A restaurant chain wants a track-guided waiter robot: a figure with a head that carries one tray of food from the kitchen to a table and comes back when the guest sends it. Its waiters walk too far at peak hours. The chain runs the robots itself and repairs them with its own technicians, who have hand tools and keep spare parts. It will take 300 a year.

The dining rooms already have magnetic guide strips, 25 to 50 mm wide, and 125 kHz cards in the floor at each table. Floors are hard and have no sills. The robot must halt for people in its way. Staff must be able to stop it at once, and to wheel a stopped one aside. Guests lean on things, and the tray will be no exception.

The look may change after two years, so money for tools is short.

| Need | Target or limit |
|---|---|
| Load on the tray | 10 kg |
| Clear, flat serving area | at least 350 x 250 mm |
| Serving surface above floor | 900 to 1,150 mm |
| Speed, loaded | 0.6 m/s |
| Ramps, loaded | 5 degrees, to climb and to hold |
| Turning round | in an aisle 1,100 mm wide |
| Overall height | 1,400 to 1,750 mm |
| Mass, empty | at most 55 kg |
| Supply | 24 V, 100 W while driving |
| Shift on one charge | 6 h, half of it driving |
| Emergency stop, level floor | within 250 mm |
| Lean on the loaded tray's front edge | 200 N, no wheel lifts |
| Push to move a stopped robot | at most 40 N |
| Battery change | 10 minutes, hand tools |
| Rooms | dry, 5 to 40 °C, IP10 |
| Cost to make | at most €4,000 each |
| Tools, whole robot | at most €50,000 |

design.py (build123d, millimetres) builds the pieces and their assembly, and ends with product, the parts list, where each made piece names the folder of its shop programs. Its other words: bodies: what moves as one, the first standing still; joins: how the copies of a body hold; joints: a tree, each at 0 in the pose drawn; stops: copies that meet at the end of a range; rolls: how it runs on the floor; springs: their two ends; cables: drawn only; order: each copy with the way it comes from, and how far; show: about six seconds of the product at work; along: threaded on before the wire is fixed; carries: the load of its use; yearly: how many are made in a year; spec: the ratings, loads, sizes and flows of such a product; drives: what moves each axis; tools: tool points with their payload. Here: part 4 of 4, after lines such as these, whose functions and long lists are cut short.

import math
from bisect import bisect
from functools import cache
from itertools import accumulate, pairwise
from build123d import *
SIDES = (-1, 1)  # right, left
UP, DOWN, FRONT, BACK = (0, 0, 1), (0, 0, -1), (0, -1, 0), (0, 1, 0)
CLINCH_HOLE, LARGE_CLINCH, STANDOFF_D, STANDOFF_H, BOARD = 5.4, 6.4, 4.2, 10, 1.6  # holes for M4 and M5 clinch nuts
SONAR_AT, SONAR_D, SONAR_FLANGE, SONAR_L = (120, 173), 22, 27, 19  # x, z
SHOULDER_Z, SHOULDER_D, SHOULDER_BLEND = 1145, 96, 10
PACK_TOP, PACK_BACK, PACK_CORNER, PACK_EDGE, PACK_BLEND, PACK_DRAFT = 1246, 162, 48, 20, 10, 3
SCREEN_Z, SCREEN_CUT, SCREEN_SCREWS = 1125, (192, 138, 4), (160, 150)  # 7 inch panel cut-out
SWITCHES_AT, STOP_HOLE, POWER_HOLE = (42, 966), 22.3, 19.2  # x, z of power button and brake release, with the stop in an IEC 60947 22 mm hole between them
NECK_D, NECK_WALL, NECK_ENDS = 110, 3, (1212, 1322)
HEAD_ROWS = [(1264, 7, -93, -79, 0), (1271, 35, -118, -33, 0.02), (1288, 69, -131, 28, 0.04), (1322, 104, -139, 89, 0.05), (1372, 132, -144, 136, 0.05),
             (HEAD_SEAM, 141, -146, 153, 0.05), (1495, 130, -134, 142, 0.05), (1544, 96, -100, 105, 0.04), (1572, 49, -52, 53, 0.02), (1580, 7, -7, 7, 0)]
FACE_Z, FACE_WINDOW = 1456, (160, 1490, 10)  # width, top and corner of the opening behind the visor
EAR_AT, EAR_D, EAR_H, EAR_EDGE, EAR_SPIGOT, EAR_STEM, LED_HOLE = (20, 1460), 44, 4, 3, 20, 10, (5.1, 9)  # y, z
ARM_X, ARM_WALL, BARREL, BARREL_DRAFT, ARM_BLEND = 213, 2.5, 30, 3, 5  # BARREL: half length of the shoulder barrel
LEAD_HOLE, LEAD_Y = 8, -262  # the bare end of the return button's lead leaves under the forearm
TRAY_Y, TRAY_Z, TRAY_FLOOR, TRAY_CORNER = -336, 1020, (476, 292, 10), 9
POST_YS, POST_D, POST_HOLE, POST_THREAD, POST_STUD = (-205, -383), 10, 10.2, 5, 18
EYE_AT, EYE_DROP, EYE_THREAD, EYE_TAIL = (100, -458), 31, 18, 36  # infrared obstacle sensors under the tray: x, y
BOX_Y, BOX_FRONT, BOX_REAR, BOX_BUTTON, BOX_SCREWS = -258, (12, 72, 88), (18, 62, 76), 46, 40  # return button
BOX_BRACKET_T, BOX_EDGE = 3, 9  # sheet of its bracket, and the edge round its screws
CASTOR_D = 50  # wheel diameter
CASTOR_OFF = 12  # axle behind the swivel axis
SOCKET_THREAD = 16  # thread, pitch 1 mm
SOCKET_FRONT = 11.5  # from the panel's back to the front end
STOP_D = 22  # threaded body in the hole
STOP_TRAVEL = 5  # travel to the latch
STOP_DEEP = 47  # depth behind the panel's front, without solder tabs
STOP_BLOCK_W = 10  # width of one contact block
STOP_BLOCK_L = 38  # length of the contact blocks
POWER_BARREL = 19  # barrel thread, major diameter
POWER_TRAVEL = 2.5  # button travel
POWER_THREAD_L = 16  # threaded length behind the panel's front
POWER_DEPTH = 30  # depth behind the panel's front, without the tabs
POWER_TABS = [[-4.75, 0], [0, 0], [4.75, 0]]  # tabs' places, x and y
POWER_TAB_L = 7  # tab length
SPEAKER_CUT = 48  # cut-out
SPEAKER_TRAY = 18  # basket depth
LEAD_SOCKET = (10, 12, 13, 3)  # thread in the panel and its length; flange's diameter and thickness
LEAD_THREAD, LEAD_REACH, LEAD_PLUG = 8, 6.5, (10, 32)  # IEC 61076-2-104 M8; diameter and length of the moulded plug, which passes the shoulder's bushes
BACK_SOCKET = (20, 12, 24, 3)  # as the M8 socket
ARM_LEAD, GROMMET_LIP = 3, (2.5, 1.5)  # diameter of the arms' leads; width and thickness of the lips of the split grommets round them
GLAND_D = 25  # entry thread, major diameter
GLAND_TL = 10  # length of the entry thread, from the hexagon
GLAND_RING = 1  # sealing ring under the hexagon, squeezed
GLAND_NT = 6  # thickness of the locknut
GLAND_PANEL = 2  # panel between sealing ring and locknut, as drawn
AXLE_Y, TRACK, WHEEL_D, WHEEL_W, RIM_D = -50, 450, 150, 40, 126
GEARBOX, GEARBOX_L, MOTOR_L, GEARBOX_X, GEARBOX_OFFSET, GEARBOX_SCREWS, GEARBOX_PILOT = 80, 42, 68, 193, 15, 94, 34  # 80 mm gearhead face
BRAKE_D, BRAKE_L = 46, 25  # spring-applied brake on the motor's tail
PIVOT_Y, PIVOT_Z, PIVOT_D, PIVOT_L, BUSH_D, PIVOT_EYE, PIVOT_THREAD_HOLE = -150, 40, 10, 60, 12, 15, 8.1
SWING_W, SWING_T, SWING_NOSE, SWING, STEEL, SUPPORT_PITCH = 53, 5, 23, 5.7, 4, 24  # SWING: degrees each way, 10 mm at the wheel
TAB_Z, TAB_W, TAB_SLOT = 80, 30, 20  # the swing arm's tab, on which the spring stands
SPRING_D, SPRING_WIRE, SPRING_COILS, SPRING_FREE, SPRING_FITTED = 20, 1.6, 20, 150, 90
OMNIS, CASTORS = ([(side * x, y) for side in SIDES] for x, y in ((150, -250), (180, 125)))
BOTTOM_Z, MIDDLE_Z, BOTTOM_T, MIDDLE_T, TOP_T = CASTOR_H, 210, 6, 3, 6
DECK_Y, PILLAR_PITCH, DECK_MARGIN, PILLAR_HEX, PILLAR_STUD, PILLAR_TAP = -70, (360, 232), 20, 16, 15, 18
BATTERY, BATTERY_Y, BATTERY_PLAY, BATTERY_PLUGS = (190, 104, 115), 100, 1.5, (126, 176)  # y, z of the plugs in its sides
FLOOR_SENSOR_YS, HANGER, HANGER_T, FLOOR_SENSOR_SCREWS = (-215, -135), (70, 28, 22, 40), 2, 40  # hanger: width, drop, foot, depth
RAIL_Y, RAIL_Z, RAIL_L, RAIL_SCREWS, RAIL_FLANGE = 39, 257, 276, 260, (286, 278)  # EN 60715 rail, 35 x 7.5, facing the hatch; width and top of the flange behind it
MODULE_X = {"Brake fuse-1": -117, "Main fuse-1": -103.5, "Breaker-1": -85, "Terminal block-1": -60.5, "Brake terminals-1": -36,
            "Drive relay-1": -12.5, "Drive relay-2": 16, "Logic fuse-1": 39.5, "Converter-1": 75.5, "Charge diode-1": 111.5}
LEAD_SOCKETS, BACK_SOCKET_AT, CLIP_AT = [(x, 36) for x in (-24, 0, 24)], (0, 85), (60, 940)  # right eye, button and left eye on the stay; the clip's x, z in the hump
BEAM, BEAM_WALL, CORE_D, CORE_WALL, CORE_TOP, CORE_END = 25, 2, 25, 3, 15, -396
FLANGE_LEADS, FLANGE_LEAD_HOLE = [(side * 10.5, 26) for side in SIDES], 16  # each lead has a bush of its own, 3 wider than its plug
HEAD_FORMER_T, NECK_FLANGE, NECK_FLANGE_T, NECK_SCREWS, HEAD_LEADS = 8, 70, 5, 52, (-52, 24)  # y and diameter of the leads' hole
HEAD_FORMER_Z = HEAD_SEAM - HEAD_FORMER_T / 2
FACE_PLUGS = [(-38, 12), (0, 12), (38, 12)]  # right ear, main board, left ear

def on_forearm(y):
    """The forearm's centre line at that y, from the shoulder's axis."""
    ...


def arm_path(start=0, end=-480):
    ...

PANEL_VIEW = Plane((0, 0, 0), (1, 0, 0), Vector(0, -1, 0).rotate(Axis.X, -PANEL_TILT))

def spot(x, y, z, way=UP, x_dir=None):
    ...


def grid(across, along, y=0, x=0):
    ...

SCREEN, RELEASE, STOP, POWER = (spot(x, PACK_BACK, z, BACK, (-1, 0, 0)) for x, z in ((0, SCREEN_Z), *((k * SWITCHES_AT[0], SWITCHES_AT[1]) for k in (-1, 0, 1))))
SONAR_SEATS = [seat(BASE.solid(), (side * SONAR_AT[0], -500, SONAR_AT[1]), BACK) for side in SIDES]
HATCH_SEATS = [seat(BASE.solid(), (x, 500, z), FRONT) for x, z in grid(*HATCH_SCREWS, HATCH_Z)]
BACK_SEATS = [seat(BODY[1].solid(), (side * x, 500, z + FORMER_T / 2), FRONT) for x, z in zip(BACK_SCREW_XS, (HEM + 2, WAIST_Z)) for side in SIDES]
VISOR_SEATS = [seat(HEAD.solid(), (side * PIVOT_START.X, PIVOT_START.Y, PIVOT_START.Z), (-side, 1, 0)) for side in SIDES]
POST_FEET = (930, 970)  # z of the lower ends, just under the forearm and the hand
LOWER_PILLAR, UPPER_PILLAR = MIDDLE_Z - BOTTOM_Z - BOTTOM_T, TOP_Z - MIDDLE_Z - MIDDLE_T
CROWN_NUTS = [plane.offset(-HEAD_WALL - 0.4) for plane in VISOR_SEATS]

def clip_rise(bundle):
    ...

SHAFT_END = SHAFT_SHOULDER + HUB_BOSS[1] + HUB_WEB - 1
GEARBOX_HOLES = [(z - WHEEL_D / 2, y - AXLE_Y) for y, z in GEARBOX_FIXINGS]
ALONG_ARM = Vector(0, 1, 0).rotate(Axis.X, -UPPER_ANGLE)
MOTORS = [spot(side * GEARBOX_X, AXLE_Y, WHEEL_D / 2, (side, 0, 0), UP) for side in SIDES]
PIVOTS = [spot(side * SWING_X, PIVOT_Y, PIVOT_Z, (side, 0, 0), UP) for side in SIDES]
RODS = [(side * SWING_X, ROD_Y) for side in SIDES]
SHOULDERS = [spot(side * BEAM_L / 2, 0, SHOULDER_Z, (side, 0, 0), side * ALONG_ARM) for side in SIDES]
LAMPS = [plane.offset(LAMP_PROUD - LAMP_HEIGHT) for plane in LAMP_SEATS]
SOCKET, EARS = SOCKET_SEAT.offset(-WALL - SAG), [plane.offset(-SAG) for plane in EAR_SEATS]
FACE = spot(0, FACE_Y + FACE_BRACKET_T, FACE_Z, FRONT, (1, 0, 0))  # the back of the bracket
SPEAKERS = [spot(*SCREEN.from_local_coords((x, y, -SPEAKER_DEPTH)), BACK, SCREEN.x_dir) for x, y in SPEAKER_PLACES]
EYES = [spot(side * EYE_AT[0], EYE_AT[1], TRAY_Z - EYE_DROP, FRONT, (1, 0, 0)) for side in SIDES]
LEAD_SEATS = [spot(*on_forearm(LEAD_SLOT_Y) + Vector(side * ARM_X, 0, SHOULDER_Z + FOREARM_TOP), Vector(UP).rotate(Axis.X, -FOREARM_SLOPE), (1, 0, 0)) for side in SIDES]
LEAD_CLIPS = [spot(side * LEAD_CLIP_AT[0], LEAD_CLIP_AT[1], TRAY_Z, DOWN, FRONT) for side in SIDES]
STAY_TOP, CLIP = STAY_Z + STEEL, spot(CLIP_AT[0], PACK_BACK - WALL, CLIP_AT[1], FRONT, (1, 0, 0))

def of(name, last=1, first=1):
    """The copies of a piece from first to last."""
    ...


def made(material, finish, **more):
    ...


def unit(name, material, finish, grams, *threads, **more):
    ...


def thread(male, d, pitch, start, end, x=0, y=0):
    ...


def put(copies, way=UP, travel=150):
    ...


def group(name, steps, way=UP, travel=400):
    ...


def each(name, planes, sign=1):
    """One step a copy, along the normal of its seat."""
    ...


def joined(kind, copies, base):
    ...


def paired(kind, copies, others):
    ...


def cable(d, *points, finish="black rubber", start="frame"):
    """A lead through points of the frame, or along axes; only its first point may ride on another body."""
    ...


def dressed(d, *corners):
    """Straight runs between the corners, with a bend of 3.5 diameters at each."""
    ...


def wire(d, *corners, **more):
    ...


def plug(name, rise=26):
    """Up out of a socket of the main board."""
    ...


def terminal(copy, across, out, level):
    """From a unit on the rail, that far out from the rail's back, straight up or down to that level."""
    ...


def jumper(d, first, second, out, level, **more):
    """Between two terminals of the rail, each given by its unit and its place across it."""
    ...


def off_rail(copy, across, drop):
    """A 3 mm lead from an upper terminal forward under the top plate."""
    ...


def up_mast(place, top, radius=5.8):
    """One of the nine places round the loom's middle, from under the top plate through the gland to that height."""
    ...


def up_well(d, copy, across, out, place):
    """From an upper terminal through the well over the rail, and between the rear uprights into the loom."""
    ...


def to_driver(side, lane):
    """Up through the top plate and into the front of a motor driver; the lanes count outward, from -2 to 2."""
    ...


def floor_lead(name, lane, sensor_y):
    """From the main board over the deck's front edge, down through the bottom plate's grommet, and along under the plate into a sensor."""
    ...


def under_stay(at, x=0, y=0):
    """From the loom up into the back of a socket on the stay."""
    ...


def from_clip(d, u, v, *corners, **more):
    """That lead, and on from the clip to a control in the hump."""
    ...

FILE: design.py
def into_arm(socket, side, lane, *turn):
    """From a plug on the stay through the shoulder's front (1) or rear (-1) bushes, and on by points outward, ahead and down the upper arm."""
    hole, arm = SHOULDERS[side > 0].from_local_coords(FLANGE_LEADS[side * lane < 0]), spot(side * ARM_X, 0, SHOULDER_Z, arm_path() % 0, (1, 0, 0))
    (x, y), top = LEAD_SOCKETS[socket], STAY_TOP + LEAD_SOCKET[3] + LEAD_PLUG[1]
    return [*dressed(ARM_LEAD, (x, y, top), (x, y, hole.Z), hole - Vector(side * 50, 0, 0), hole + Vector(side * 14, 0, 0)),
            *(arm.from_local_coords((side * out, ahead, down)) for out, ahead, down in turn)]


def on_core(side, along, turn):
    """Beside the arm's core, that far along it; turn goes from its front (0) over its outer side (90)."""
    at, way = (f(along, position_mode=PositionMode.LENGTH) for f in (arm_path().position_at, arm_path().tangent_at))
    out = way.cross(Vector(1, 0, 0)) * math.cos(math.radians(turn)) + Vector(side * math.sin(math.radians(turn)), 0, 0)
    return at + out * (CORE_D / 2 + ARM_LEAD) + Vector(side * ARM_X, 0, SHOULDER_Z)


def eye_lead(side):
    """Down the front of the core, where its plugs have 16 of room, out through the grommet, and along under the tray."""
    slot, clip = LEAD_SEATS[side > 0], LEAD_CLIPS[side > 0].offset(clip_rise(ARM_LEAD)).origin
    *inside, last = (on_core(side, along, 0) for along in range(30, 260, 20))
    return cable(ARM_LEAD, *into_arm(1 + side, side, 1, (0, 13, -24), (6, 18, -15), (4, 18, 2)), *inside,
                 *dressed(ARM_LEAD, last, *(slot.offset(z).origin for z in (-16, 16)), clip + Vector(0, 50, 0), clip - Vector(0, 16, 0), *behind(EYES[side > 0], EYE_TAIL + LEAD_PLUG[1])))


def button_lead():
    """Down the right arm, through the rib beside the sensor's lead, round the rear post, and out under the forearm."""
    hole = on_forearm(LEAD_Y) + Vector(-ARM_X, 0, SHOULDER_Z)
    return cable(ARM_LEAD, *into_arm(1, -1, -1, (4, -10, -25), (15, -6, -16), (17, -2, 2)),
                 *(on_core(-1, 30 * k, turn) for k, turn in enumerate((85, 60, 40, 30, 30, 45, 60, 75, 90, 90, 100), 1)),
                 *(hole + Vector(step) for step in ((-13, 14, -10), (-3, 2, -17), (0, 0, -26))), (-ARM_X, LEAD_Y, POST_FEET[0] - BOX_BRACKET_T))


def behind(plane, depth, lead=22):
    """Into the back of something that sits in a shell."""
    return [plane.offset(-depth - lead).origin, plane.offset(-depth).origin]


def face_plug(k):
    return [FACE.from_local_coords((*FACE_PLUGS[k], z)) for z in (STANDOFF_H, -10)]


def speaker_tag(k, x):
    return [SPEAKERS[k].from_local_coords((x, -SPEAKER_CUT / 2 + 1 - out, -SPEAKER_TRAY - 1.5)) for out in (16, 0)]


HANDS = ("right", "left")
STEEL_PART, BRIGHT, WHITE, BLACK = "mild steel S235", "zinc steel", "white paint", "black plastic"
SHEET, BAR, COATED = "aluminium 5052-H32", "aluminium 6061-T6", "dark grey paint"
BLUE, OPAL = "#1c44a8 paint", "opal white plastic"
MADE = {
    **{name: made(STEEL_PART, COATED) for name in ("Bottom plate", "Pivot support", "Right swing arm", "Left swing arm", "Battery bay", "Battery strap", "Rear weight", "Mast foot", "Upright",
                                                   "Waist plate", "Back stay", "Shoulder plate", "Shoulder beam", "Beam flange", "Neck post", "Neck flange")},
    **{name: made(STEEL_PART, BRIGHT) for name in ("Spring rod", "Arm core", "Arm flange", "Rear post", "Front post", "Eye bracket", "Box bracket", "End washer")},
    "Lower pillar": made(STEEL_PART, BRIGHT, threads=[thread(True, 8, 1.25, LOWER_PILLAR, LOWER_PILLAR + PILLAR_STUD), thread(False, 8, 1.25, 0, PILLAR_TAP)]),
    "Upper pillar": made(STEEL_PART, BRIGHT, threads=[thread(False, 8, 1.25, 0, PILLAR_TAP), thread(False, 8, 1.25, UPPER_PILLAR, UPPER_PILLAR - PILLAR_TAP)]),
    **{name: made(SHEET, "aluminium") for name in ("Middle plate", "Top plate", "Sensor hanger", "Face bracket", "Crown bracket")},
    **{name: made("ABS", WHITE) for name in ("Body front", "Body back", "Arm half A", "Arm half B", "Neck", "Jaw", "Crown")},
    **{name: made("ABS", BLUE) for name in ("Base shell", "Battery hatch", "Shoulder cap")},
    **{name: made("ABS", BLACK) for name in ("Hem former", "Waist former", "Head former", "Front panel", "Tray floor", "Visor mask")},
    **{name: made("ABS", "white plastic") for name in ("Chest former", "Skirt rib", "Chest rib", "Arm rib", "Shoulder collar")},
    **{name: made("FR4", "green") for name in ("Main board", "Face board", "Lamp board")},
    "Wheel hub": made(BAR, "aluminium"), "Tyre": made("rubber", "black rubber"), "Buffer": made("rubber", "black rubber"), "Battery pad": made("foam", "black foam"),
    "Spring": made("spring steel", "blackened steel"), "Tray rim": made(SHEET, "black paint"), "Tray trim": made("stainless steel 304", "brushed stainless steel"),
    "Lamp lens": made("acrylic", OPAL), "Ear": made("acrylic", OPAL), "Visor": made("acrylic", "smoked black clear"), "Heart filter": made("acrylic", "#e01030 plastic"),
    "Right hem block": made("ABS", BLACK), "Left hem block": made("ABS", BLACK),
}
# Medium threadlocker goes only on the all-metal joints of running gear, pillars and mast foot, before any shell is on. It crazes ABS and acrylic,
# so nuts on plastics lock by a nylon insert, and the screws of arms, formers and shells carry a dry nylon patch
STANDARD = {
    "ISO7380 M3x8": ["Board screw", "Screen screw"], "ISO7380 M3x10": ["Lamp screw", "Box screw"], "ISO7380 M3x12": ["Speaker screw"],
    "ISO7380 M4x8": ["Rail screw", "Stay screw"], "ISO7380 M4x10": ["Driver screw", "Hatch screw"], "ISO7380 M4x12": ["Visor screw", "Back screw"], "ISO7380 M4x25": ["Sensor screw"],
    "ISO7380 M5x8": ["Hanger screw", "Bay screw", "Strap screw"], "ISO7380 M5x12": ["Motor screw"], "ISO7380 M5x20": ["Former screw"], "ISO7380 M5x25": ["Hem screw"], "ISO7380 M5x30": ["Weight screw"],
    "ISO7380 M6x8": ["Castor screw"], "ISO7380 M6x10": ["Support screw"], "ISO7380 M8x16": ["Pillar screw"],
    "ISO4762 M5x12": ["End screw"], "ISO4762 M6x12": ["Foot screw", "Rod screw", "Arm screw"], "TAPPING 2.9x9.5": ["Bracket screw", "Face screw", "Crown screw"],
    "ISO4032 M3": ["Speaker nut"], "ISO4032 M8": ["Pivot nut"], "ISO10511 M3": ["Lamp nut", "Speaker lock nut"], "ISO7040 M8": ["Rod nut"],
    "ISO7089 M5": ["Hem washer", "Former washer", "Tray washer"], "ISO7089 M8": ["Rod washer"], "NYLON M3": ["Lamp washer"],
    "CLINCH M4": ["Hanger nut", "Deck nut", "Crown nut"], "CLINCH M5": ["Waist nut", "Bay nut"], "INSERT M4x8": ["Back insert"],
    "STANDOFF M3x10": ["Standoff"], "ISO2338 5x12": ["Dowel"], "ORING 84x4": ["Cap ring"], "LED 5": ["Ear LED"],
}
CASTOR = "swivel castor with 12 mm trail, top plate 60 x 60, 50 x 20 rubber, 40 kg"
OMNI = "rigid castor with double omni wheel 50 x 31, polyurethane rollers, top plate 70 x 36, 30 kg"
LOOM_GLAND = "cable gland M25 x 1.5, cable 9 to 17 mm, nylon, IP68"
M8_SOCKET, BACK_CONNECTOR = "circular connector M8 A, 3 pins, socket for panels to 4.5 mm, 60 V, 3 A", "circular connector 20 mm, 14 pins, keyed, female panel socket, 5 A"
BUTTON_CONNECTOR = "circular connector M8 A, 4 pins, socket for panels to 4.5 mm, 30 V, 3 A"
GEAR_MOTOR = "brushless gear motor 24 V 60 W, 3000 rpm, 30:1 spur gearbox, 80 mm face, Hall encoder, sealed bearings, spring-applied brake 0.1 N m, 24 V 7 W"
STOP_BUTTON, PUSH_BUTTON = "emergency stop button 22 mm, 40 mm head, twist release, 2 NC", "panel push button 19 mm, latching, flush, 5 A"
RELEASE_BUTTON = "panel push button 19 mm, momentary, 1 NO, flush, 5 A"
GX16, RETURN_BUTTON = "GX aviation connector, 16 mm panel socket, 3 pins, 125 V, 7 A", "push button box, lit blue, 12 V, plug-in terminal"
INFRARED, LOUDSPEAKER = "infrared obstacle sensor M18, 5 V, range 800 mm, M8 connector", "full-range loudspeaker 52 x 52 x 32, 8 ohm, 5 W"
BOUGHT = {
    "Castor plate": unit(CASTOR, BRIGHT, BRIGHT, 86), "Castor fork": unit(CASTOR, BRIGHT, BRIGHT, 93), "Castor wheel": unit(CASTOR, "rubber", "grey", 33),
    "Omni fork": unit(OMNI, BRIGHT, BRIGHT, 88), "Omni wheel": unit(OMNI, "acetal", "grey", 52),
    "Top screw": unit("socket screw with extra-low head M8 x 16, head 14 x 2, 10.9", "alloy steel 10.9", "blackened steel", 8, thread(True, 8, 1.25, 0, -16)),
    "Gear motor": unit(GEAR_MOTOR, "aluminium", "black paint", 2100, *(thread(False, 5, 0.8, 0, -12, x, y) for x, y in GEARBOX_HOLES)),
    "Gear motor shaft": unit(GEAR_MOTOR, "steel", "steel", 85, thread(False, 5, 0.8, SHAFT_END, SHAFT_END - 12)),
    "Motor brake": unit(GEAR_MOTOR, "steel", "black paint", 190),
    "Key": unit("parallel key DIN6885 A 4 x 4 x 16, steel C45", "steel C45", "bright steel", 1.9),
    "Cable bush": unit("open snap bush for a 16 mm hole, bore 13, 6 mm panel, nylon", "PA6", BLACK, 0.65),
    "Loom gland": unit(LOOM_GLAND, "pa6", "light grey", 9.9, thread(True, GLAND_D, 1.5, GLAND_RING, GLAND_RING - GLAND_TL)), "Loom gland seal": unit(LOOM_GLAND, "rubber", "black", 3.2),
    "Loom gland dome": unit(LOOM_GLAND, "pa6", "light grey", 6.2), "Loom gland nut": unit(LOOM_GLAND, "pa6", "light grey", 2.8, thread(False, GLAND_D, 1.5, -GLAND_PANEL, -GLAND_PANEL - GLAND_NT)),
    "Lead socket": unit(M8_SOCKET, "brass, nickel plated", "nickel", 6, thread(True, LEAD_SOCKET[0], 0.75, 0, -LEAD_SOCKET[1]),
                        thread(False, LEAD_THREAD, 1, LEAD_SOCKET[3], LEAD_SOCKET[3] - LEAD_REACH - 1)),
    "Lead socket nut": unit(M8_SOCKET, "brass, nickel plated", "nickel", 1, thread(False, LEAD_SOCKET[0], 0.75, 0, 2.5)),
    "Lead plug": unit("moulded cable plug M8 A, 3 pins, male, 60 V, 3 A", "pa66", BLACK, 5, thread(True, LEAD_THREAD, 1, 0, -LEAD_REACH)),
    "Button socket": unit(BUTTON_CONNECTOR, "brass, nickel plated", "nickel", 6, thread(True, LEAD_SOCKET[0], 0.75, 0, -LEAD_SOCKET[1]),
                          thread(False, LEAD_THREAD, 1, LEAD_SOCKET[3], LEAD_SOCKET[3] - LEAD_REACH - 1)),
    "Button socket nut": unit(BUTTON_CONNECTOR, "brass, nickel plated", "nickel", 1, thread(False, LEAD_SOCKET[0], 0.75, 0, 2.5)),
    "Button plug": unit("moulded cable plug M8 A, 4 pins, male, 30 V, 3 A", "pa66", BLACK, 5, thread(True, LEAD_THREAD, 1, 0, -LEAD_REACH)),
    "Sensor plug": unit("moulded cable plug M8 A, 3 pins, female, 60 V, 3 A", "pa66", BLACK, 5, thread(False, LEAD_THREAD, 1, 0, LEAD_REACH + 1)),
    "Back socket": unit(BACK_CONNECTOR, "zinc alloy, nickel plated", "nickel", 18, thread(True, BACK_SOCKET[0], 1, 0, -BACK_SOCKET[1]),
                        thread(True, BACK_SOCKET[0], 1, BACK_SOCKET[3], BACK_SOCKET[3] + LEAD_REACH)),
    "Back socket nut": unit(BACK_CONNECTOR, "brass, nickel plated", "nickel", 4, thread(False, BACK_SOCKET[0], 1, 0, 3)),
    "Back plug": unit("circular cable plug 20 mm, 14 pins, keyed, male, 5 A", "zinc alloy, nickel plated", "nickel", 32, thread(False, BACK_SOCKET[0], 1, 0, LEAD_REACH + 1)),
    "Cable clip": unit("self-adhesive cable clip for a 12 mm bundle, nylon", "PA6", BLACK, 1.3),
    "Lead clip": unit("self-adhesive cable clip for a 3 mm lead, nylon", "PA6", BLACK, 0.8),
    "Arm grommet": unit("split oval rubber grommet for a 28 x 12 slot, 2.5 mm panel, 3 mm lead", "rubber", "white rubber", 2.6, flexible=True),
    "Tray nut": unit("self-locking cap nut DIN 986 M5, nylon insert", BRIGHT, BRIGHT, 2.6, thread(False, POST_THREAD, 0.8, 0, 8)),
    "Temple washer": unit("large or penny washer ISO7093 M4, 12 x 1, zinc steel", BRIGHT, BRIGHT, 0.8),
    "Hatch nut": unit("bonding fastener, nut M4 on an 18 mm base", BRIGHT, BRIGHT, 3.2, thread(False, 4, 0.7, 1.2, 5.2)),
    "Visor washer": unit("self-adhesive rubber washer 4.2 x 10 x 0.8", "rubber", "black rubber", 0.06),
    "Pivot bush": unit("flanged plain bush 10 x 12 x 7, flange 18, plastic", "filled pa6 with solid lubricant", "dark grey plastic", 0.56),
    "Pivot screw": unit("shoulder screw 10 x 60, M8, ISO 7379, 12.9", "alloy steel 12.9", "blackened steel", 52, thread(True, 8, 1.25, -PIVOT_L, -PIVOT_L - 13)),
    **{f"{name} grommet": unit(f"rubber grommet for a 36 mm hole, 36 x 30, {panel} mm panel", "rubber", "black rubber", 6, flexible=True)
       for name, panel in (("Bottom", BOTTOM_T), ("Middle", MIDDLE_T), ("Top", TOP_T))},
    "Guide sensor": unit("magnetic guide sensor, 16 points, 12 V, RS-485", "aluminium", "black paint", 160),
    "Card reader": unit("RFID card reader 125 kHz, 12 V, RS-485", "ABS", BLACK, 110),
    "Battery": unit("lithium iron phosphate battery 24 V 20 Ah with protection board and thermistor, discharge plug, charge plug with fuse 5 A", "lithium cells", "blue plastic", 4400),
    "Motor driver": unit("brushless motor driver 24 V, 5 A, 10 A peak, with inrush limiter, speed ramps and an enable input", "aluminium", "black paint", 190),
    "Rail": unit(f"DIN rail 35 x 7.5, {RAIL_L} long", BRIGHT, BRIGHT, 94),
    **{f"{name} fuse": unit(f"fuse holder with fuse {amps} A, DIN rail clip", "PA6", "light grey plastic", 65) for name, amps in (("Main", 20), ("Logic", 4))},
    "Breaker": unit("DC circuit breaker 16 A, DIN rail clip", "PA6", "light grey plastic", 115),
    "Terminal block": unit("distribution terminal block, two poles, 32 A, DIN rail clip", "PA6", "grey plastic", 70),
    "Brake fuse": unit("fuse terminal with blade fuse 2 A, DIN rail clip", "PA6", "grey plastic", 20),
    "Brake terminals": unit("distribution terminal block, three poles, 10 A, with plug-in varistor for 24 V coils, DIN rail clip", "PA6", "grey plastic", 40),
    "Drive relay": unit("DC power relay, 2 NO 25 A, with force-guided mirror contact, coil 12 V, DIN rail clip", "PA6", "light grey plastic", 140),
    "Charge diode": unit("blocking diode module 40 V 10 A, DIN rail clip", "PA6", "grey plastic", 45),
    "Converter": unit("DC converter 24 V to 12 V 5 A, DIN rail clip", "PA6", "dark grey plastic", 220),
    "Sonar": unit("ultrasonic distance sensor 22 mm, 5 V, range 1.5 m", "ABS", BLACK, 14),
    "Charge socket": unit(GX16, "zinc alloy, nickel plated", "nickel", 9.6, thread(True, SOCKET_THREAD, 1, 0, SOCKET_FRONT)),
    "Charge socket insert": unit(GX16, "phenolic", BLACK, 1.2), "Charge socket pins": unit(GX16, "brass, silver plated", "brass", 1.36),
    "Charge socket nut": unit(GX16, "brass, nickel plated", "nickel", 1.4, thread(False, SOCKET_THREAD, 1, 2, 4)),
    "Touch screen": unit("7 inch touch screen panel, 12 V 4 W, serial", "ABS", BLACK, 560, *(thread(False, 3, 0.5, 0, 6, x, y) for x, y in grid(*SCREEN_SCREWS))),
    "Stop button": unit(STOP_BUTTON, "pa6", BLACK, 14, thread(True, STOP_D, 1.5, -13, -0.5)), "Stop button head": unit(STOP_BUTTON, "pa6", "red plastic", 14),
    "Stop button nut": unit(STOP_BUTTON, "pa6", "grey plastic", 4, thread(False, STOP_D, 1.5, -8, -2)), "Stop contacts": unit(STOP_BUTTON, "pa6", "grey plastic", 28),
    "Power button": unit(PUSH_BUTTON, "stainless steel 304", "stainless steel", 21.6, thread(True, POWER_BARREL, 1, 0, -POWER_THREAD_L)),
    "Power button cap": unit(PUSH_BUTTON, "stainless steel 304", "stainless steel", 3.6),
    "Power button nut": unit(PUSH_BUTTON, "nickel brass", "nickel", 4.2, thread(False, POWER_BARREL, 1, -2, -5)),
    "Release button": unit(RELEASE_BUTTON, "stainless steel 304", "stainless steel", 21.6, thread(True, POWER_BARREL, 1, 0, -POWER_THREAD_L)),
    "Release button cap": unit(RELEASE_BUTTON, "stainless steel 304", "stainless steel", 3.6),
    "Release button nut": unit(RELEASE_BUTTON, "nickel brass", "nickel", 4.2, thread(False, POWER_BARREL, 1, -2, -5)),
    "Button box": unit(RETURN_BUTTON, "ABS", BLACK, 85, *({"male": False, "d": 3, "pitch": 0.5, "from": [BOX_REAR[0] / 2, way * BOX_SCREWS / 2, -BOX_FRONT[2] / 2],
                                                        "to": [BOX_REAR[0] / 2 - 8, way * BOX_SCREWS / 2, -BOX_FRONT[2] / 2]} for way in SIDES)),
    "Return button": unit(RETURN_BUTTON, "PC", "blue light", 5),
    "Obstacle sensor": unit(INFRARED, "ABS", BLACK, 25, thread(True, EYE_THREAD, 1, -30, 9), thread(True, LEAD_THREAD, 1, -EYE_TAIL, -EYE_TAIL - LEAD_REACH)),
    "Sensor nut": unit(INFRARED, "ABS", BLACK, 1.5, thread(False, EYE_THREAD, 1, 0, 4)),
    "Loudspeaker": unit(LOUDSPEAKER, BRIGHT, BRIGHT, 67), "Loudspeaker magnet": unit(LOUDSPEAKER, "hard ferrite", "black ferrite", 37),
    "Loudspeaker cone": unit(LOUDSPEAKER, "paper", "black paper", 1.4, flexible=True), "Loudspeaker terminals": unit(LOUDSPEAKER, "tinned brass on fibre board", "tin", 0.4),
}

BODIES = {"frame": ["Bottom plate-1"], "emergency stop": of("Stop button head"), "power button": of("Power button cap"), "release button": of("Release button cap")}
JOINTS = [{"name": name, "type": "slide", "on": "frame", "moves": name, "at": list(plane.origin), "axis": list(FRONT), "range": [0, travel]}
          for name, plane, travel in (("emergency stop", STOP, STOP_TRAVEL), ("power button", POWER, POWER_TRAVEL), ("release button", RELEASE, POWER_TRAVEL))]
for k, hand in enumerate(HANDS, 1):
    BODIES[f"{hand} swing arm"] = [f"{hand.title()} swing arm-1", f"Gear motor-{k}", f"Motor brake-{k}", *of("Pivot bush", 2 * k, 2 * k - 1), *of("Motor screw", 4 * k, 4 * k - 3)]
    BODIES[f"{hand} wheel"] = [f"{name}-{k}" for name in ("Gear motor shaft", "Key", "Wheel hub", "Tyre", "End washer", "End screw")]
    JOINTS += [{"name": f"{hand} suspension", "type": "hinge", "on": "frame", "moves": f"{hand} swing arm", "at": list(PIVOTS[k - 1].origin), "axis": [1, 0, 0], "range": [-SWING, SWING]},
               {"name": f"{hand} wheel", "type": "hinge", "on": f"{hand} swing arm", "moves": f"{hand} wheel", "at": list(MOTORS[k - 1].origin), "axis": [1, 0, 0]}]
for k, (x, y) in enumerate(CASTORS, 1):
    BODIES[f"castor fork {k}"], BODIES[f"castor wheel {k}"] = [f"Castor fork-{k}"], [f"Castor wheel-{k}"]
    JOINTS += [{"name": f"castor swivel {k}", "type": "hinge", "on": "frame", "moves": f"castor fork {k}", "at": [x, y, BOTTOM_Z], "axis": list(UP)},
               {"name": f"castor wheel {k}", "type": "hinge", "on": f"castor fork {k}", "moves": f"castor wheel {k}", "at": [x, y + CASTOR_OFF, CASTOR_D / 2], "axis": [1, 0, 0]}]
for k, (x, y) in enumerate(OMNIS, 1):
    BODIES[f"omni wheel {k}"] = [f"Omni wheel-{k}"]
    JOINTS += [{"name": f"omni wheel {k}", "type": "hinge", "on": "frame", "moves": f"omni wheel {k}", "at": [x, y, CASTOR_D / 2], "axis": [1, 0, 0]}]

JOINS = [
    *joined("press", of("Bottom grommet"), "Bottom plate-1"), *joined("press", of("Middle grommet", 3) + of("Deck nut", 2) + of("Standoff", 8), "Middle plate-1"),
    *joined("press", of("Top grommet", 3), "Top plate-1"), *joined("press", of("Standoff", 12, 9), "Face bracket-1"),
    *paired("press", of("Hanger nut", 4), sorted(2 * of("Sensor hanger", 2))), *paired("press", of("Buffer", 4), 2 * of("Spring rod", 2)),
    *paired("press", of("Pivot bush", 4), 2 * of("Right swing arm") + 2 * of("Left swing arm")), *paired("press", of("Dowel", 4), sorted(2 * of("Beam flange", 2))),
    *joined("press", of("Waist nut", 4), "Waist plate-1"), *paired("press", of("Crown nut", 2), of("Crown bracket", 2)), ["Charge socket insert-1", "Charge socket-1", "press"],
    *paired("press", of("Cable bush", 8), sorted(2 * of("Beam flange", 2)) + sorted(2 * of("Arm flange", 2))), *joined("press", of("Bay nut", 2), "Battery bay-1"),
    *paired("press", of("Back insert", 4), ["Right hem block-1", "Left hem block-1", *2 * of("Waist former")]),
    *paired("press", 2 * of("Arm grommet", 2), of("Arm half A", 2) + of("Arm half B", 2)),
    *paired("press", 2 * of("Cap ring", 2), [*of("Shoulder cap", 2), "Arm half A-1", "Arm half B-2"]),
    *paired("glue", of("Tyre", 2), of("Wheel hub", 2)), ["Battery pad-1", "Battery strap-1", "glue"], *joined("glue", of("Visor washer", 2), "Visor mask-1"),
    *joined("clamp", MODULE_X, "Rail-1"),
    # MIG welds of the mast and of the arms' cores
    *(join for plate in ("Mast foot-1", "Waist plate-1", "Shoulder plate-1") for join in joined("weld", of("Upright", 4), plate)),
    *joined("weld", ["Shoulder plate-1", "Neck post-1", *of("Beam flange", 2)], "Shoulder beam-1"), ["Neck flange-1", "Neck post-1", "weld"],
    *joined("weld", of("Upright", 4, 3), "Back stay-1"), ["Box bracket-1", "Rear post-1", "weld"],
    *(join for name in ("Arm flange", "Rear post", "Front post") for join in paired("weld", of(name, 2), of("Arm core", 2))),
    # methacrylate adhesive
    *joined("glue", of("Lamp lens", 2) + of("Sonar", 2) + of("Hatch nut", 4), "Base shell-1"),
    *joined("glue", ["Hem former-1", "Waist former-1", "Chest former-1", "Front panel-1", *of("Skirt rib", 2), *of("Chest rib", 2)], "Body front-1"),
    *joined("glue", ["Neck-1", "Head former-1"], "Jaw-1"), *joined("glue", of("Ear", 2), "Crown-1"),
    *paired("glue", of("Ear LED", 2), of("Ear", 2)), *joined("glue", ["Heart filter-1", "Visor-1"], "Visor mask-1"),
    *paired("glue", of("Arm half A", 2), of("Arm half B", 2)), ["Cable clip-1", "Body back-1", "glue"],
    *paired("glue", 2 * of("Shoulder collar", 2), [*of("Arm flange", 2), "Arm half B-1", "Arm half A-2"]), *paired("glue", of("Arm rib", 2), of("Arm core", 2)),
    *(join for half in ("Arm half A", "Arm half B") for name in ("Rear post", "Front post", "Arm rib") for join in paired("glue", of(half, 2), of(name, 2))),
    ["Tray trim-1", "Tray rim-1", "glue"], *joined("glue", of("Lead clip", 2), "Tray floor-1"),
    # black, food-safe elastic polyurethane adhesive on primed faces, struck flush with the floor; shims centre the rim while it cures
    ["Tray floor-1", "Tray rim-1", "glue"],
]

ORDER = [put("Bottom plate-1"), put("Bottom grommet-1")]
for k in (1, 2):
    ORDER += [put([f"Castor {part}-{k}" for part in ("plate", "fork", "wheel")], DOWN), put([f"Omni fork-{k}", f"Omni wheel-{k}"], DOWN)]
ORDER += [*({"put": of("Castor screw", 8)[k::2], "path": [[0, 0, -12], [side * 20, 0, 0], [0, 0, -80]]} for k, side in enumerate(SIDES)), put(of("Castor screw", 16, 9), DOWN)]
for k in (1, 2):
    ORDER += group(f"hanger {k}", [put(f"Sensor hanger-{k}"), put(of("Hanger nut", 2 * k, 2 * k - 1), UP, 10)], DOWN)
ORDER += [put(of("Hanger screw", 4), DOWN), put(["Guide sensor-1", "Card reader-1"], DOWN), put(of("Sensor screw", 4), DOWN), put(of("Pivot support", 2), DOWN), put(of("Support screw", 4), DOWN)]
for k, (side, hand) in enumerate(zip(SIDES, HANDS), 1):
    out, inward = (side, 0, 0), (-side, 0, 0)
    ORDER += group(f"{hand} drive", [
        put(f"{hand.title()} swing arm-1"), put(f"Pivot bush-{2 * k - 1}", inward), put(f"Pivot bush-{2 * k}", out),
        put([f"Gear motor-{k}", f"Gear motor shaft-{k}", f"Motor brake-{k}"], inward),
        put(of("Motor screw", 4 * k, 4 * k - 3), out), put(f"Key-{k}", UP, 10), *group(f"{hand} wheel", [put(f"Wheel hub-{k}"), put(f"Tyre-{k}", out)], out),
        put(f"End washer-{k}", out), put(f"End screw-{k}", out)], DOWN)
    ORDER += [put(f"Pivot screw-{k}", inward, PIVOT_L + 15), put(f"Pivot nut-{k}", out)]
ORDER += [
    *group("bay", [put("Battery bay-1"), put(of("Bay nut", 2), FRONT, 10)]), put(of("Bay screw", 4)),
    put(of("Rear weight", 2)), put(of("Weight screw", 4)),
    put(of("Lower pillar", 4)), put(of("Pillar screw", 4), DOWN), put(of("Spring", 2)),
    *group("middle deck", [
        put("Middle plate-1"), put(of("Deck nut", 2), FRONT, 10), put(of("Standoff", 8), DOWN), put(of("Middle grommet", 3)), put(of("Spring rod", 2), DOWN), put(of("Rod screw", 2)),
        put(of("Buffer", 2), DOWN), put("Main board-1"), put(of("Board screw", 8)),
        # The rail is wired here, on the bench, with both rows of terminals in the open.
        *group("rail", [put("Rail-1"), *(put(copy, (1, 0, 0), RAIL_L) for copy in MODULE_X)], BACK, 150), put(of("Rail screw", 2), BACK)]),
    put(of("Upper pillar", 4)), put(of("Buffer", 4, 3), DOWN), put(of("Rod washer", 2), DOWN), put(of("Rod nut", 2), DOWN),
    put("Top plate-1"), put(of("Top grommet", 3)), put(of("Top screw", 4)), put(of("Motor driver", 2)), put(of("Driver screw", 4)),
    *group("base", [
        put("Base shell-1"),
        *(step for k, lamp in enumerate(LAMPS, 1) for step in group(f"lamp {k}", [
            put(f"Lamp lens-{k}"), put(f"Lamp board-{k}", -lamp.z_dir), put(of("Lamp screw", 3 * k, 3 * k - 2), -lamp.z_dir),
            put(of("Lamp washer", 3 * k, 3 * k - 2), lamp.z_dir), put(of("Lamp nut", 3 * k, 3 * k - 2), lamp.z_dir)], -lamp.z_dir, 40)),
        *each("Sonar", SONAR_SEATS), put([f"Charge socket{part}-1" for part in ("", " insert", " pins")], -SOCKET.z_dir, 30), put("Charge socket nut-1", SOCKET.z_dir),
        *each("Hatch nut", HATCH_SEATS, -1)]),
    *(step for hand, last in zip(HANDS, each("Back insert", BACK_SEATS)) for step in group(f"{hand} hem block", [put(f"{hand.title()} hem block-1"), last])),
    put("Hem former-1", FRONT, 320), put(of("Hem washer", 8)), put(of("Hem screw", 8)),
    put("Battery-1", BACK), *group("strap", [put("Battery strap-1"), put("Battery pad-1", FRONT)], BACK), put(of("Strap screw", 2), BACK),
    put("Battery hatch-1", BACK), *each("Hatch screw", HATCH_SEATS),
    *group("mast", [
        put("Mast foot-1"), put(of("Upright", 4)), put("Waist plate-1", UP, 350), put("Back stay-1", BACK), put("Shoulder plate-1"), put("Shoulder beam-1"), *each("Beam flange", SHOULDERS),
        put("Neck post-1"), put("Neck flange-1"), put(of("Dowel", 2), (-1, 0, 0)), put(of("Dowel", 4, 3), (1, 0, 0)), put(of("Cable bush", 2), (1, 0, 0), 40), put(of("Cable bush", 4, 3), (-1, 0, 0), 40),
        put(of("Waist nut", 4), DOWN, 20), put([f"Loom gland{part}-1" for part in ("", " seal", " dome")], UP, 30), put("Loom gland nut-1", DOWN, 30),
        put([*of("Lead socket", 2), "Button socket-1", "Back socket-1"], UP, 30), put([*of("Lead socket nut", 2), "Button socket nut-1", "Back socket nut-1"], DOWN, 30)]),
    put(of("Foot screw", 4)), *group("waist", [put("Waist former-1"), *each("Back insert", BACK_SEATS)[2:]], FRONT, 320), put(of("Former washer", 4)), put(of("Former screw", 4)),
    put("Chest former-1", FRONT), put(of("Former washer", 10, 9), DOWN, 30), put(of("Former screw", 10, 9), DOWN, 30),
    *group("front", [put("Body front-1"), *(put([f"Skirt rib-{k}", f"Chest rib-{k}"], (-side, 0, 0), 30) for k, side in enumerate(SIDES, 1))], FRONT, 320),
    put("Front panel-1", PANEL_VIEW.z_dir)]
for k, side in enumerate(SIDES, 1):
    ORDER += [*group(f"{HANDS[k - 1]} arm", [
        put(f"Arm core-{k}"), put(f"Arm flange-{k}", (-side, 0, 0)), put([f"Rear post-{k}", f"Front post-{k}"]), *[put("Box bracket-1", DOWN)] * (side < 0),
        put(of("Cable bush", 2 * k + 4, 2 * k + 3), (side, 0, 0)), put(f"Shoulder collar-{k}", (-side, 0, 0)), put(f"Arm rib-{k}", ALONG_ARM, 60),
        put(f"Arm half A-{k}", (-1, 0, 0)), put(f"Arm half B-{k}", (1, 0, 0))], (side, 0, 0)),
        # The leads are threaded through the finished arm from the open shoulder, as they are in service.
        put(of("Arm screw", 4 * k, 4 * k - 3), (side, 0, 0)), put(f"Arm grommet-{k}", LEAD_SEATS[k - 1].z_dir, 20),
        *group(f"cap {k}", [put(f"Shoulder cap-{k}"), put(f"Cap ring-{k}", (-side, 0, 0), 20)], (side, 0, 0), 40)]
ORDER += [
    put([*of("Lead plug", 2), "Button plug-1", "Back plug-1"], UP, 30),
    *group("back", [
        put("Body back-1"), put("Cable clip-1", FRONT), put("Touch screen-1", BACK), put(of("Screen screw", 4), FRONT), put(["Stop button-1", "Stop button head-1"], BACK), put("Stop button nut-1", FRONT),
        put("Stop contacts-1", FRONT), put(["Power button-1", "Power button cap-1"], BACK), put("Power button nut-1", FRONT),
        put(["Release button-1", "Release button cap-1"], BACK), put("Release button nut-1", FRONT),
        put(of("Speaker screw", 8), BACK), put(of("Speaker nut", 8), FRONT),
        *(put([f"Loudspeaker{part}-{k}" for part in ("", " magnet", " cone", " terminals")], FRONT) for k in (1, 2)), put(of("Speaker lock nut", 8), FRONT)], BACK),
    *each("Back screw", BACK_SEATS), put(of("Stay screw", 2), BACK), put(["Button box-1", "Return button-1"], (-1, 0, 0)), put(of("Box screw", 2), (1, 0, 0), 30),
    *group("tray", [put("Tray floor-1"), put("Tray rim-1"), put("Tray trim-1"), put(of("Eye bracket", 2) + of("Lead clip", 2), DOWN), put(of("Bracket screw", 4), DOWN),
                    put(of("Sensor nut", 4, 3), BACK), put(of("Obstacle sensor", 2), BACK), put(of("Sensor nut", 2), FRONT)]),
    put(of("Tray washer", 4)), put(of("Tray nut", 4)), put(of("Sensor plug", 2), BACK, 30), put("Neck-1", UP, 250), put("Jaw-1", UP, 200),
    *group("face", [
        put("Head former-1"),
        *group("display", [put("Face bracket-1"), put(of("Standoff", 12, 9), BACK), put("Face board-1", FRONT), put(of("Board screw", 12, 9), FRONT)]), put(of("Face screw", 2)),
        *(step for k, plane in enumerate(CROWN_NUTS, 1) for step in group(f"crown bracket {k}", [put(f"Crown bracket-{k}"), put(f"Crown nut-{k}", -plane.z_dir, 10)])), put(of("Crown screw", 4))]),
    put(of("Former washer", 8, 5)), put(of("Former screw", 8, 5)),
    *group("crown", [put("Crown-1"), *each("Ear", EARS), *each("Ear LED", EARS, -1)]),
    *group("visor", [put("Visor mask-1"), put("Heart filter-1", BACK), *each("Visor washer", VISOR_SEATS, -1), put("Visor-1", FRONT, 200)], FRONT),
    *each("Temple washer", VISOR_SEATS), *each("Visor screw", VISOR_SEATS)]

# Rails
#   24 V, 16 A: battery plus, main fuse 20 A, breaker 16 A, terminal block; the minus goes straight to the block; 2.5 mm2.
#   24 V drives, 14 A at peak: terminal block, both drive relays in series, both motor drivers, and back to the block's minus; 1.5 mm2.
#   24 V brakes, 0.6 A: the battery's side of the main fuse, brake fuse 2 A, the second poles of both drive relays in series, both brakes, and back to the block's minus; 0.75 mm2.
#     The brake terminals join its leads (feed, coils, minus) and carry the coils' varistor. No driver lies on this rail, so a rolling motor cannot hold a brake open.
#   24 V logic, 4 A: terminal block, logic fuse, power button, converter, and back to the block's minus; 0.75 mm2.
#   12 V, 1.3 A of the converter's 5: main board, behind its own 3 A fuse; it feeds relay coils, lamps, face, screen, floor sensors and amplifier.
#   5 V, 1 A: regulator of the main board, for its controller, the sonars and the obstacle sensors.
#   Charging, 4 A: socket, charge diode, the battery's own fused charge plug; the diode keeps the socket's pins dead. At 0.6 m/s on a level floor the robot draws about 60 W of its 480 Wh.
# Loads and inputs
#   Each gear motor (3.5 A, 7 A at peak) and its Hall encoder: one 8-core cable to its driver, which also slows it; speed, direction, enable and pulses: plugs "right driver", "left driver".
#     Enable is pulled low, and the motor then runs free. The controller ramps every ordinary stop, and parks by opening the relays.
#   Each motor brake (0.3 A): a 2-core lead to the brake terminals. Its springs close it whenever either relay drops: emergency stop, power off, flat battery or blown fuse.
#   Emergency stop: plug "stop"; each of its two contacts lies in series with one relay's coil (plug "relay"), so that either cuts both drivers and both brakes, and leaves the logic alive.
#   Release button: while it is held, it bridges the relays' second poles, and about 20 N wheel the robot away. It needs neither controller, power button, breaker nor main fuse,
#     and gives the drivers no power. The controller parks with a tenth of the charge left, which would hold the brakes open for three hours.
#   The relays' mirror contacts, in series, and the brakes' voltage come back on plug "relay": the controller closes the relays only if both have dropped and the brakes are dead,
#     which finds a stuck release button, and after an emergency stop only on a start from the screen.
#   Guide sensor and card reader: plugs "guide" and "cards". Sonars, obstacle sensors ("eye"), return button, screen, side lamps and loudspeakers: the plugs of those names.
#   Plug "charger" reads the socket's third pin through a resistor and clamp, pulled low without a charger, and keeps the robot still while it charges; the third core of plug "supply" reads the battery at the converter's input.
#   The ear LEDs hang on the face board, which hangs on plug "face".
#   The loom parts at the back stay: M8 plugs for both obstacle sensors and the return button, and one plug for screen, stop, power button, release button and loudspeakers.
#     On each M8, pin 1 is plus, 3 minus and 4 the signal; the button's further pin, 2, is free.
# Power leads are single cores, red for plus; all others carry their own return. The plugs on the boards and on the battery are not drawn
RED, BLOCK, BRAKES, MOTOR_TAIL = "red rubber", "Terminal block-1", "Brake terminals-1", GEARBOX_X - GEARBOX_L - MOTOR_L
DISCHARGE, CHARGE = (spot(side * BATTERY[0] / 2, *BATTERY_PLUGS, (-side, 0, 0)) for side in SIDES)
POWER_LEADS = [behind(POWER.shift_origin(POWER.origin + Vector(x, 0, 0)), POWER_DEPTH + POWER_TAB_L, 16) for x, _ in POWER_TABS[1:]]
CABLES = [
    wire(3.5, *behind(DISCHARGE, 0, 18)[::-1], *terminal("Main fuse-1", 0, 38, BATTERY_PLUGS[1])[::-1], finish=RED),
    wire(3.5, *behind(DISCHARGE.shift_origin(DISCHARGE.origin + Vector(0, 8, 0)), 0)[::-1], (-117, 122, 204), (-70, 100, 204), *terminal(BLOCK, -9, 31, 204)[::-1]),
    jumper(3, ("Main fuse-1", -2), ("Breaker-1", 2), 18, 316, finish=RED),
    jumper(3, ("Breaker-1", 0), (BLOCK, 4), 14, 201, finish=RED),
    jumper(3, (BLOCK, 9), ("Drive relay-1", -9), 18, 315, finish=RED),
    jumper(3, ("Drive relay-1", -9), ("Drive relay-2", -9), 22, 201, finish=RED),
    jumper(2.5, (BLOCK, 9), ("Logic fuse-1", 0), 30, 201, finish=RED),
    jumper(2.5, (BLOCK, -9), ("Converter-1", -8), 33, 328),
    *(cable(2.5, *up_well(2.5, copy, across, 22, place), *under_stay(BACK_SOCKET_AT, 5, y), finish=RED) for copy, across, place, y in (("Logic fuse-1", 0, 2, 2), ("Converter-1", -16, 1, -2))),
    cable(4, *dressed(4, *terminal("Converter-1", 16, 39, 341), (88, 22, 288), (70, -40, 284), *plug("supply", 50)[::-1])),
    *(cable(3, *off_rail(f"Drive relay-{k}", 9, 12), (18 * k - 4, -20, 284), (30 + 4 * k, -60, 278), (38 + 2 * k, -88, 268), *plug("relay")[::-1]) for k in (1, 2)),
    jumper(2.5, ("Drive relay-1", 9), ("Drive relay-2", 9), 37, 205),  # between the mirror contacts
    # the brakes' rail
    jumper(2.5, ("Main fuse-1", 5), ("Brake fuse-1", 0), 28, 201, finish=RED),
    jumper(2.5, ("Brake fuse-1", 0), (BRAKES, -6), 24, 322, finish=RED),
    jumper(2.5, (BRAKES, -6), ("Drive relay-1", 0), 29, 313, finish=RED),
    jumper(2.5, ("Drive relay-1", 0), ("Drive relay-2", 0), 14, 201, finish=RED),
    jumper(2.5, ("Drive relay-2", 0), (BRAKES, 2), 24, 320, finish=RED),
    jumper(2.5, (BRAKES, 6), (BLOCK, -4), 22, 209),
    cable(3, *up_well(3, BRAKES, -2, 24, 3), *under_stay(BACK_SOCKET_AT, -5, 4)),
    wire(5, *behind(SOCKET, 12)[::-1], (140, 100, 204), *terminal("Charge diode-1", 0, 26, 204)[::-1]),
    wire(4, *terminal("Charge diode-1", 0, 26, 309), (112, 95, 309), (112, 95, 246), (117, 126, 204), *behind(CHARGE, 0)),
    cable(3, *behind(SOCKET, 12)[::-1], (156, 96, 140), (136, 40, 170), (60, -6, 180), (2, -42, 188), (-5, -58, MIDDLE_Z), (-2, -68, 250), (24, -150, 274), *plug("charger", 32)[::-1]),
    *(lead for side, hand in zip(SIDES, HANDS) for lead in (
        cable(6, Axis((side * (MOTOR_TAIL + 12), AXLE_Y, WHEEL_D / 2 + GEARBOX_OFFSET + GEARBOX / 2 - 2), UP), (side * 96, -60, 164), (side * 72, -62, MIDDLE_Z),
              (side * 78, -72, 240), (side * 118, -108, 272), *to_driver(side, 0), start=f"{hand} swing arm"),
        cable(3, Axis((side * (MOTOR_TAIL - 14), AXLE_Y, WHEEL_D / 2 + GEARBOX_OFFSET + BRAKE_D / 2), UP), (side * 62, -30, 158), (side * 63, -50, 188), (side * 64, -64, MIDDLE_Z),
              (side * 62, -58, 236), (side * 30 - 18, -16, 270), *(axis.reverse() for axis in off_rail(BRAKES, 3 + side * 3, 16)[::-1]), start=f"{hand} swing arm"),
        cable(3, *off_rail("Drive relay-2", side * 2 - 9, 3), (side * 20 + 7, 2, 307), (side * 76, -28, 298), (side * 128, -96, 280), *to_driver(side, 1), finish=RED),
        cable(3, *off_rail(BLOCK, side * 3 - 7, 8), (side * 20 - 66, 2, 298), (side * 72 - 30, -10, 276), (side * 134, -92, 275), *to_driver(side, 2)),
        cable(4, *plug(f"{hand} driver"), (side * 84, -126, 268), (side * 112, -126, 276), *to_driver(side, -2)),
        cable(4, *plug(f"{hand} lamp"), (side * 110, -160, 262), (side * 200, -130, 244), (side * 222, -75, 200), *behind(LAMPS[side > 0], BOARD)),
        cable(4, *plug(f"{hand} sonar"), (side * 78, -216, 256), (side * 98, -218, 205), *behind(SONAR_SEATS[side > 0], SONAR_L, 16)),
        cable(3, *plug(f"{hand} eye"), *up_mast(5 if side < 0 else 8, 880), *under_stay(LEAD_SOCKETS[1 + side])),
        eye_lead(side),
        cable(3, *face_plug(1 + side), (side * 74, -10, EAR_AT[1] + 8), *behind(EARS[side > 0], 15, 16)))),
    floor_lead("guide", -6, FLOOR_SENSOR_YS[0]),
    floor_lead("cards", 6, FLOOR_SENSOR_YS[1]),
    cable(3, *plug("button", 32), (8, -150, 280), *up_mast(6, 880), *under_stay(LEAD_SOCKETS[1])),
    button_lead(),
    cable(5, *plug("face"), *up_mast(0, SHOULDER_Z - 10, 0), (0, -32, 1215), (0, -34, NECK_ENDS[1]), (0, HEAD_LEADS[0], HEAD_FORMER_Z), (0, -66, FACE_Z + 6), *face_plug(1)[::-1]),
    *(cable(d, *plug(name), *up_mast(place, 880), *under_stay(BACK_SOCKET_AT, x, y)) for d, name, place, x, y in ((4, "stop", 4, -4, 0), (5, "screen", 7, 0, -4), (4, "speakers", 0, 0, 4))),
    *(from_clip(2.5, 4.4, v, (x, 150 + v, 945), (x, 109, 948), *lead, finish=RED) for v, x, lead in zip((1, -1.6), (26, 31), POWER_LEADS)),
    from_clip(4, 0.5, -3.8, (38, 146, 940), (24, 132, 926), *((STOP_BLOCK_W / 2, PACK_BACK - STOP_DEEP + 8, z) for z in (926, SWITCHES_AT[1] - STOP_BLOCK_L / 2))),
    from_clip(3, -3.2, -2.4, (-22, 140, 936), (-22, 109, 942), *behind(RELEASE, POWER_DEPTH + POWER_TAB_L, 16)),
    from_clip(5, 0.7, 3.2, (-62, 146, 941), (-62, 139, 975), (-50, 139, 1000), (-50, 139, SCREEN_Z - (SCREEN_CUT[1] - 1) / 2)),
    from_clip(4, -3.5, 1.6, (-75, 136, 930), speaker_tag(1, -3)[1]),
    cable(4, *speaker_tag(0, -3)[::-1], (66, 100, 956), (30, 100, 996), (-30, 100, 996), (-66, 100, 956), *speaker_tag(1, 3)),  # both in series
]

PAYLOAD = 10
TRAY_TOP = [0, TRAY_Y, TRAY_Z + TRAY_FLOOR[2]]
product = {
    "name": "Track-guided waiter robot",
    "yearly": 300,
    "pieces": {**{name: {"folder": name.lower().replace(" ", "_"), **words} for name, words in MADE.items()},
               **{name: {"bought": size} for size, names in STANDARD.items() for name in names}, **BOUGHT},
    "bodies": BODIES,
    "joins": JOINS,
    "joints": JOINTS,
    "stops": [{"joint": f"{hand} suspension", "at": way * SWING, "between": [f"{hand.title()} swing arm-1", f"Buffer-{k + 1 - way}"]} for k, hand in enumerate(HANDS, 1) for way in SIDES],
    "springs": [{"copy": f"Spring-{k}", "from": ["frame", [x, y, TAB_Z + SPRING_FITTED]], "to": [f"{hand} swing arm", [x, y, TAB_Z]]} for k, (hand, (x, y)) in enumerate(zip(HANDS, RODS), 1)],
    "drives": [{"joint": f"{hand} wheel", "by": [f"Gear motor-{k}", f"Gear motor shaft-{k}"], "rated": 4.8, "peak": 9.6, "speed": 600, "brake": True} for k, hand in enumerate(HANDS, 1)],
    "rolls": {"along": list(FRONT), "wheels": [*([f"{hand} wheel", f"Tyre-{k}"] for k, hand in enumerate(HANDS, 1)),
                                               *([f"{kind.lower()} wheel {k}", f"{kind} wheel-{k}"] for kind in ("Castor", "Omni") for k in (1, 2))]},
    "tools": [{"on": "Tray floor-1", "at": TRAY_TOP, "payload_kg": PAYLOAD}],
    "carries": [{"on": ["Tray floor-1"], "newtons": round(9.81 * PAYLOAD)}],
    "cables": CABLES,
    "order": ORDER,
    "show": [{"light": True, "seconds": 0.5}, {"move": {"roll": 700}, "seconds": 2.5}, {"move": {"right suspension": SWING, "left suspension": SWING}, "seconds": 0.5},
             {"move": {"right suspension": 0, "left suspension": 0}, "seconds": 0.5},
             {"move": {"roll": 620, **{f"castor swivel {k}": 180 for k in (1, 2)}}, "seconds": 0.7}, {"move": {"roll": 0}, "seconds": 2}],
    "spec": {"size": [None, None, HEAD_ROWS[-1][0]], "grams": 49000,
             "volts": 24, "watts": 100, "run_hours": 6, "ip": 10},  # for dry rooms: the base is open to the floor, and the gland only grips the loom
}
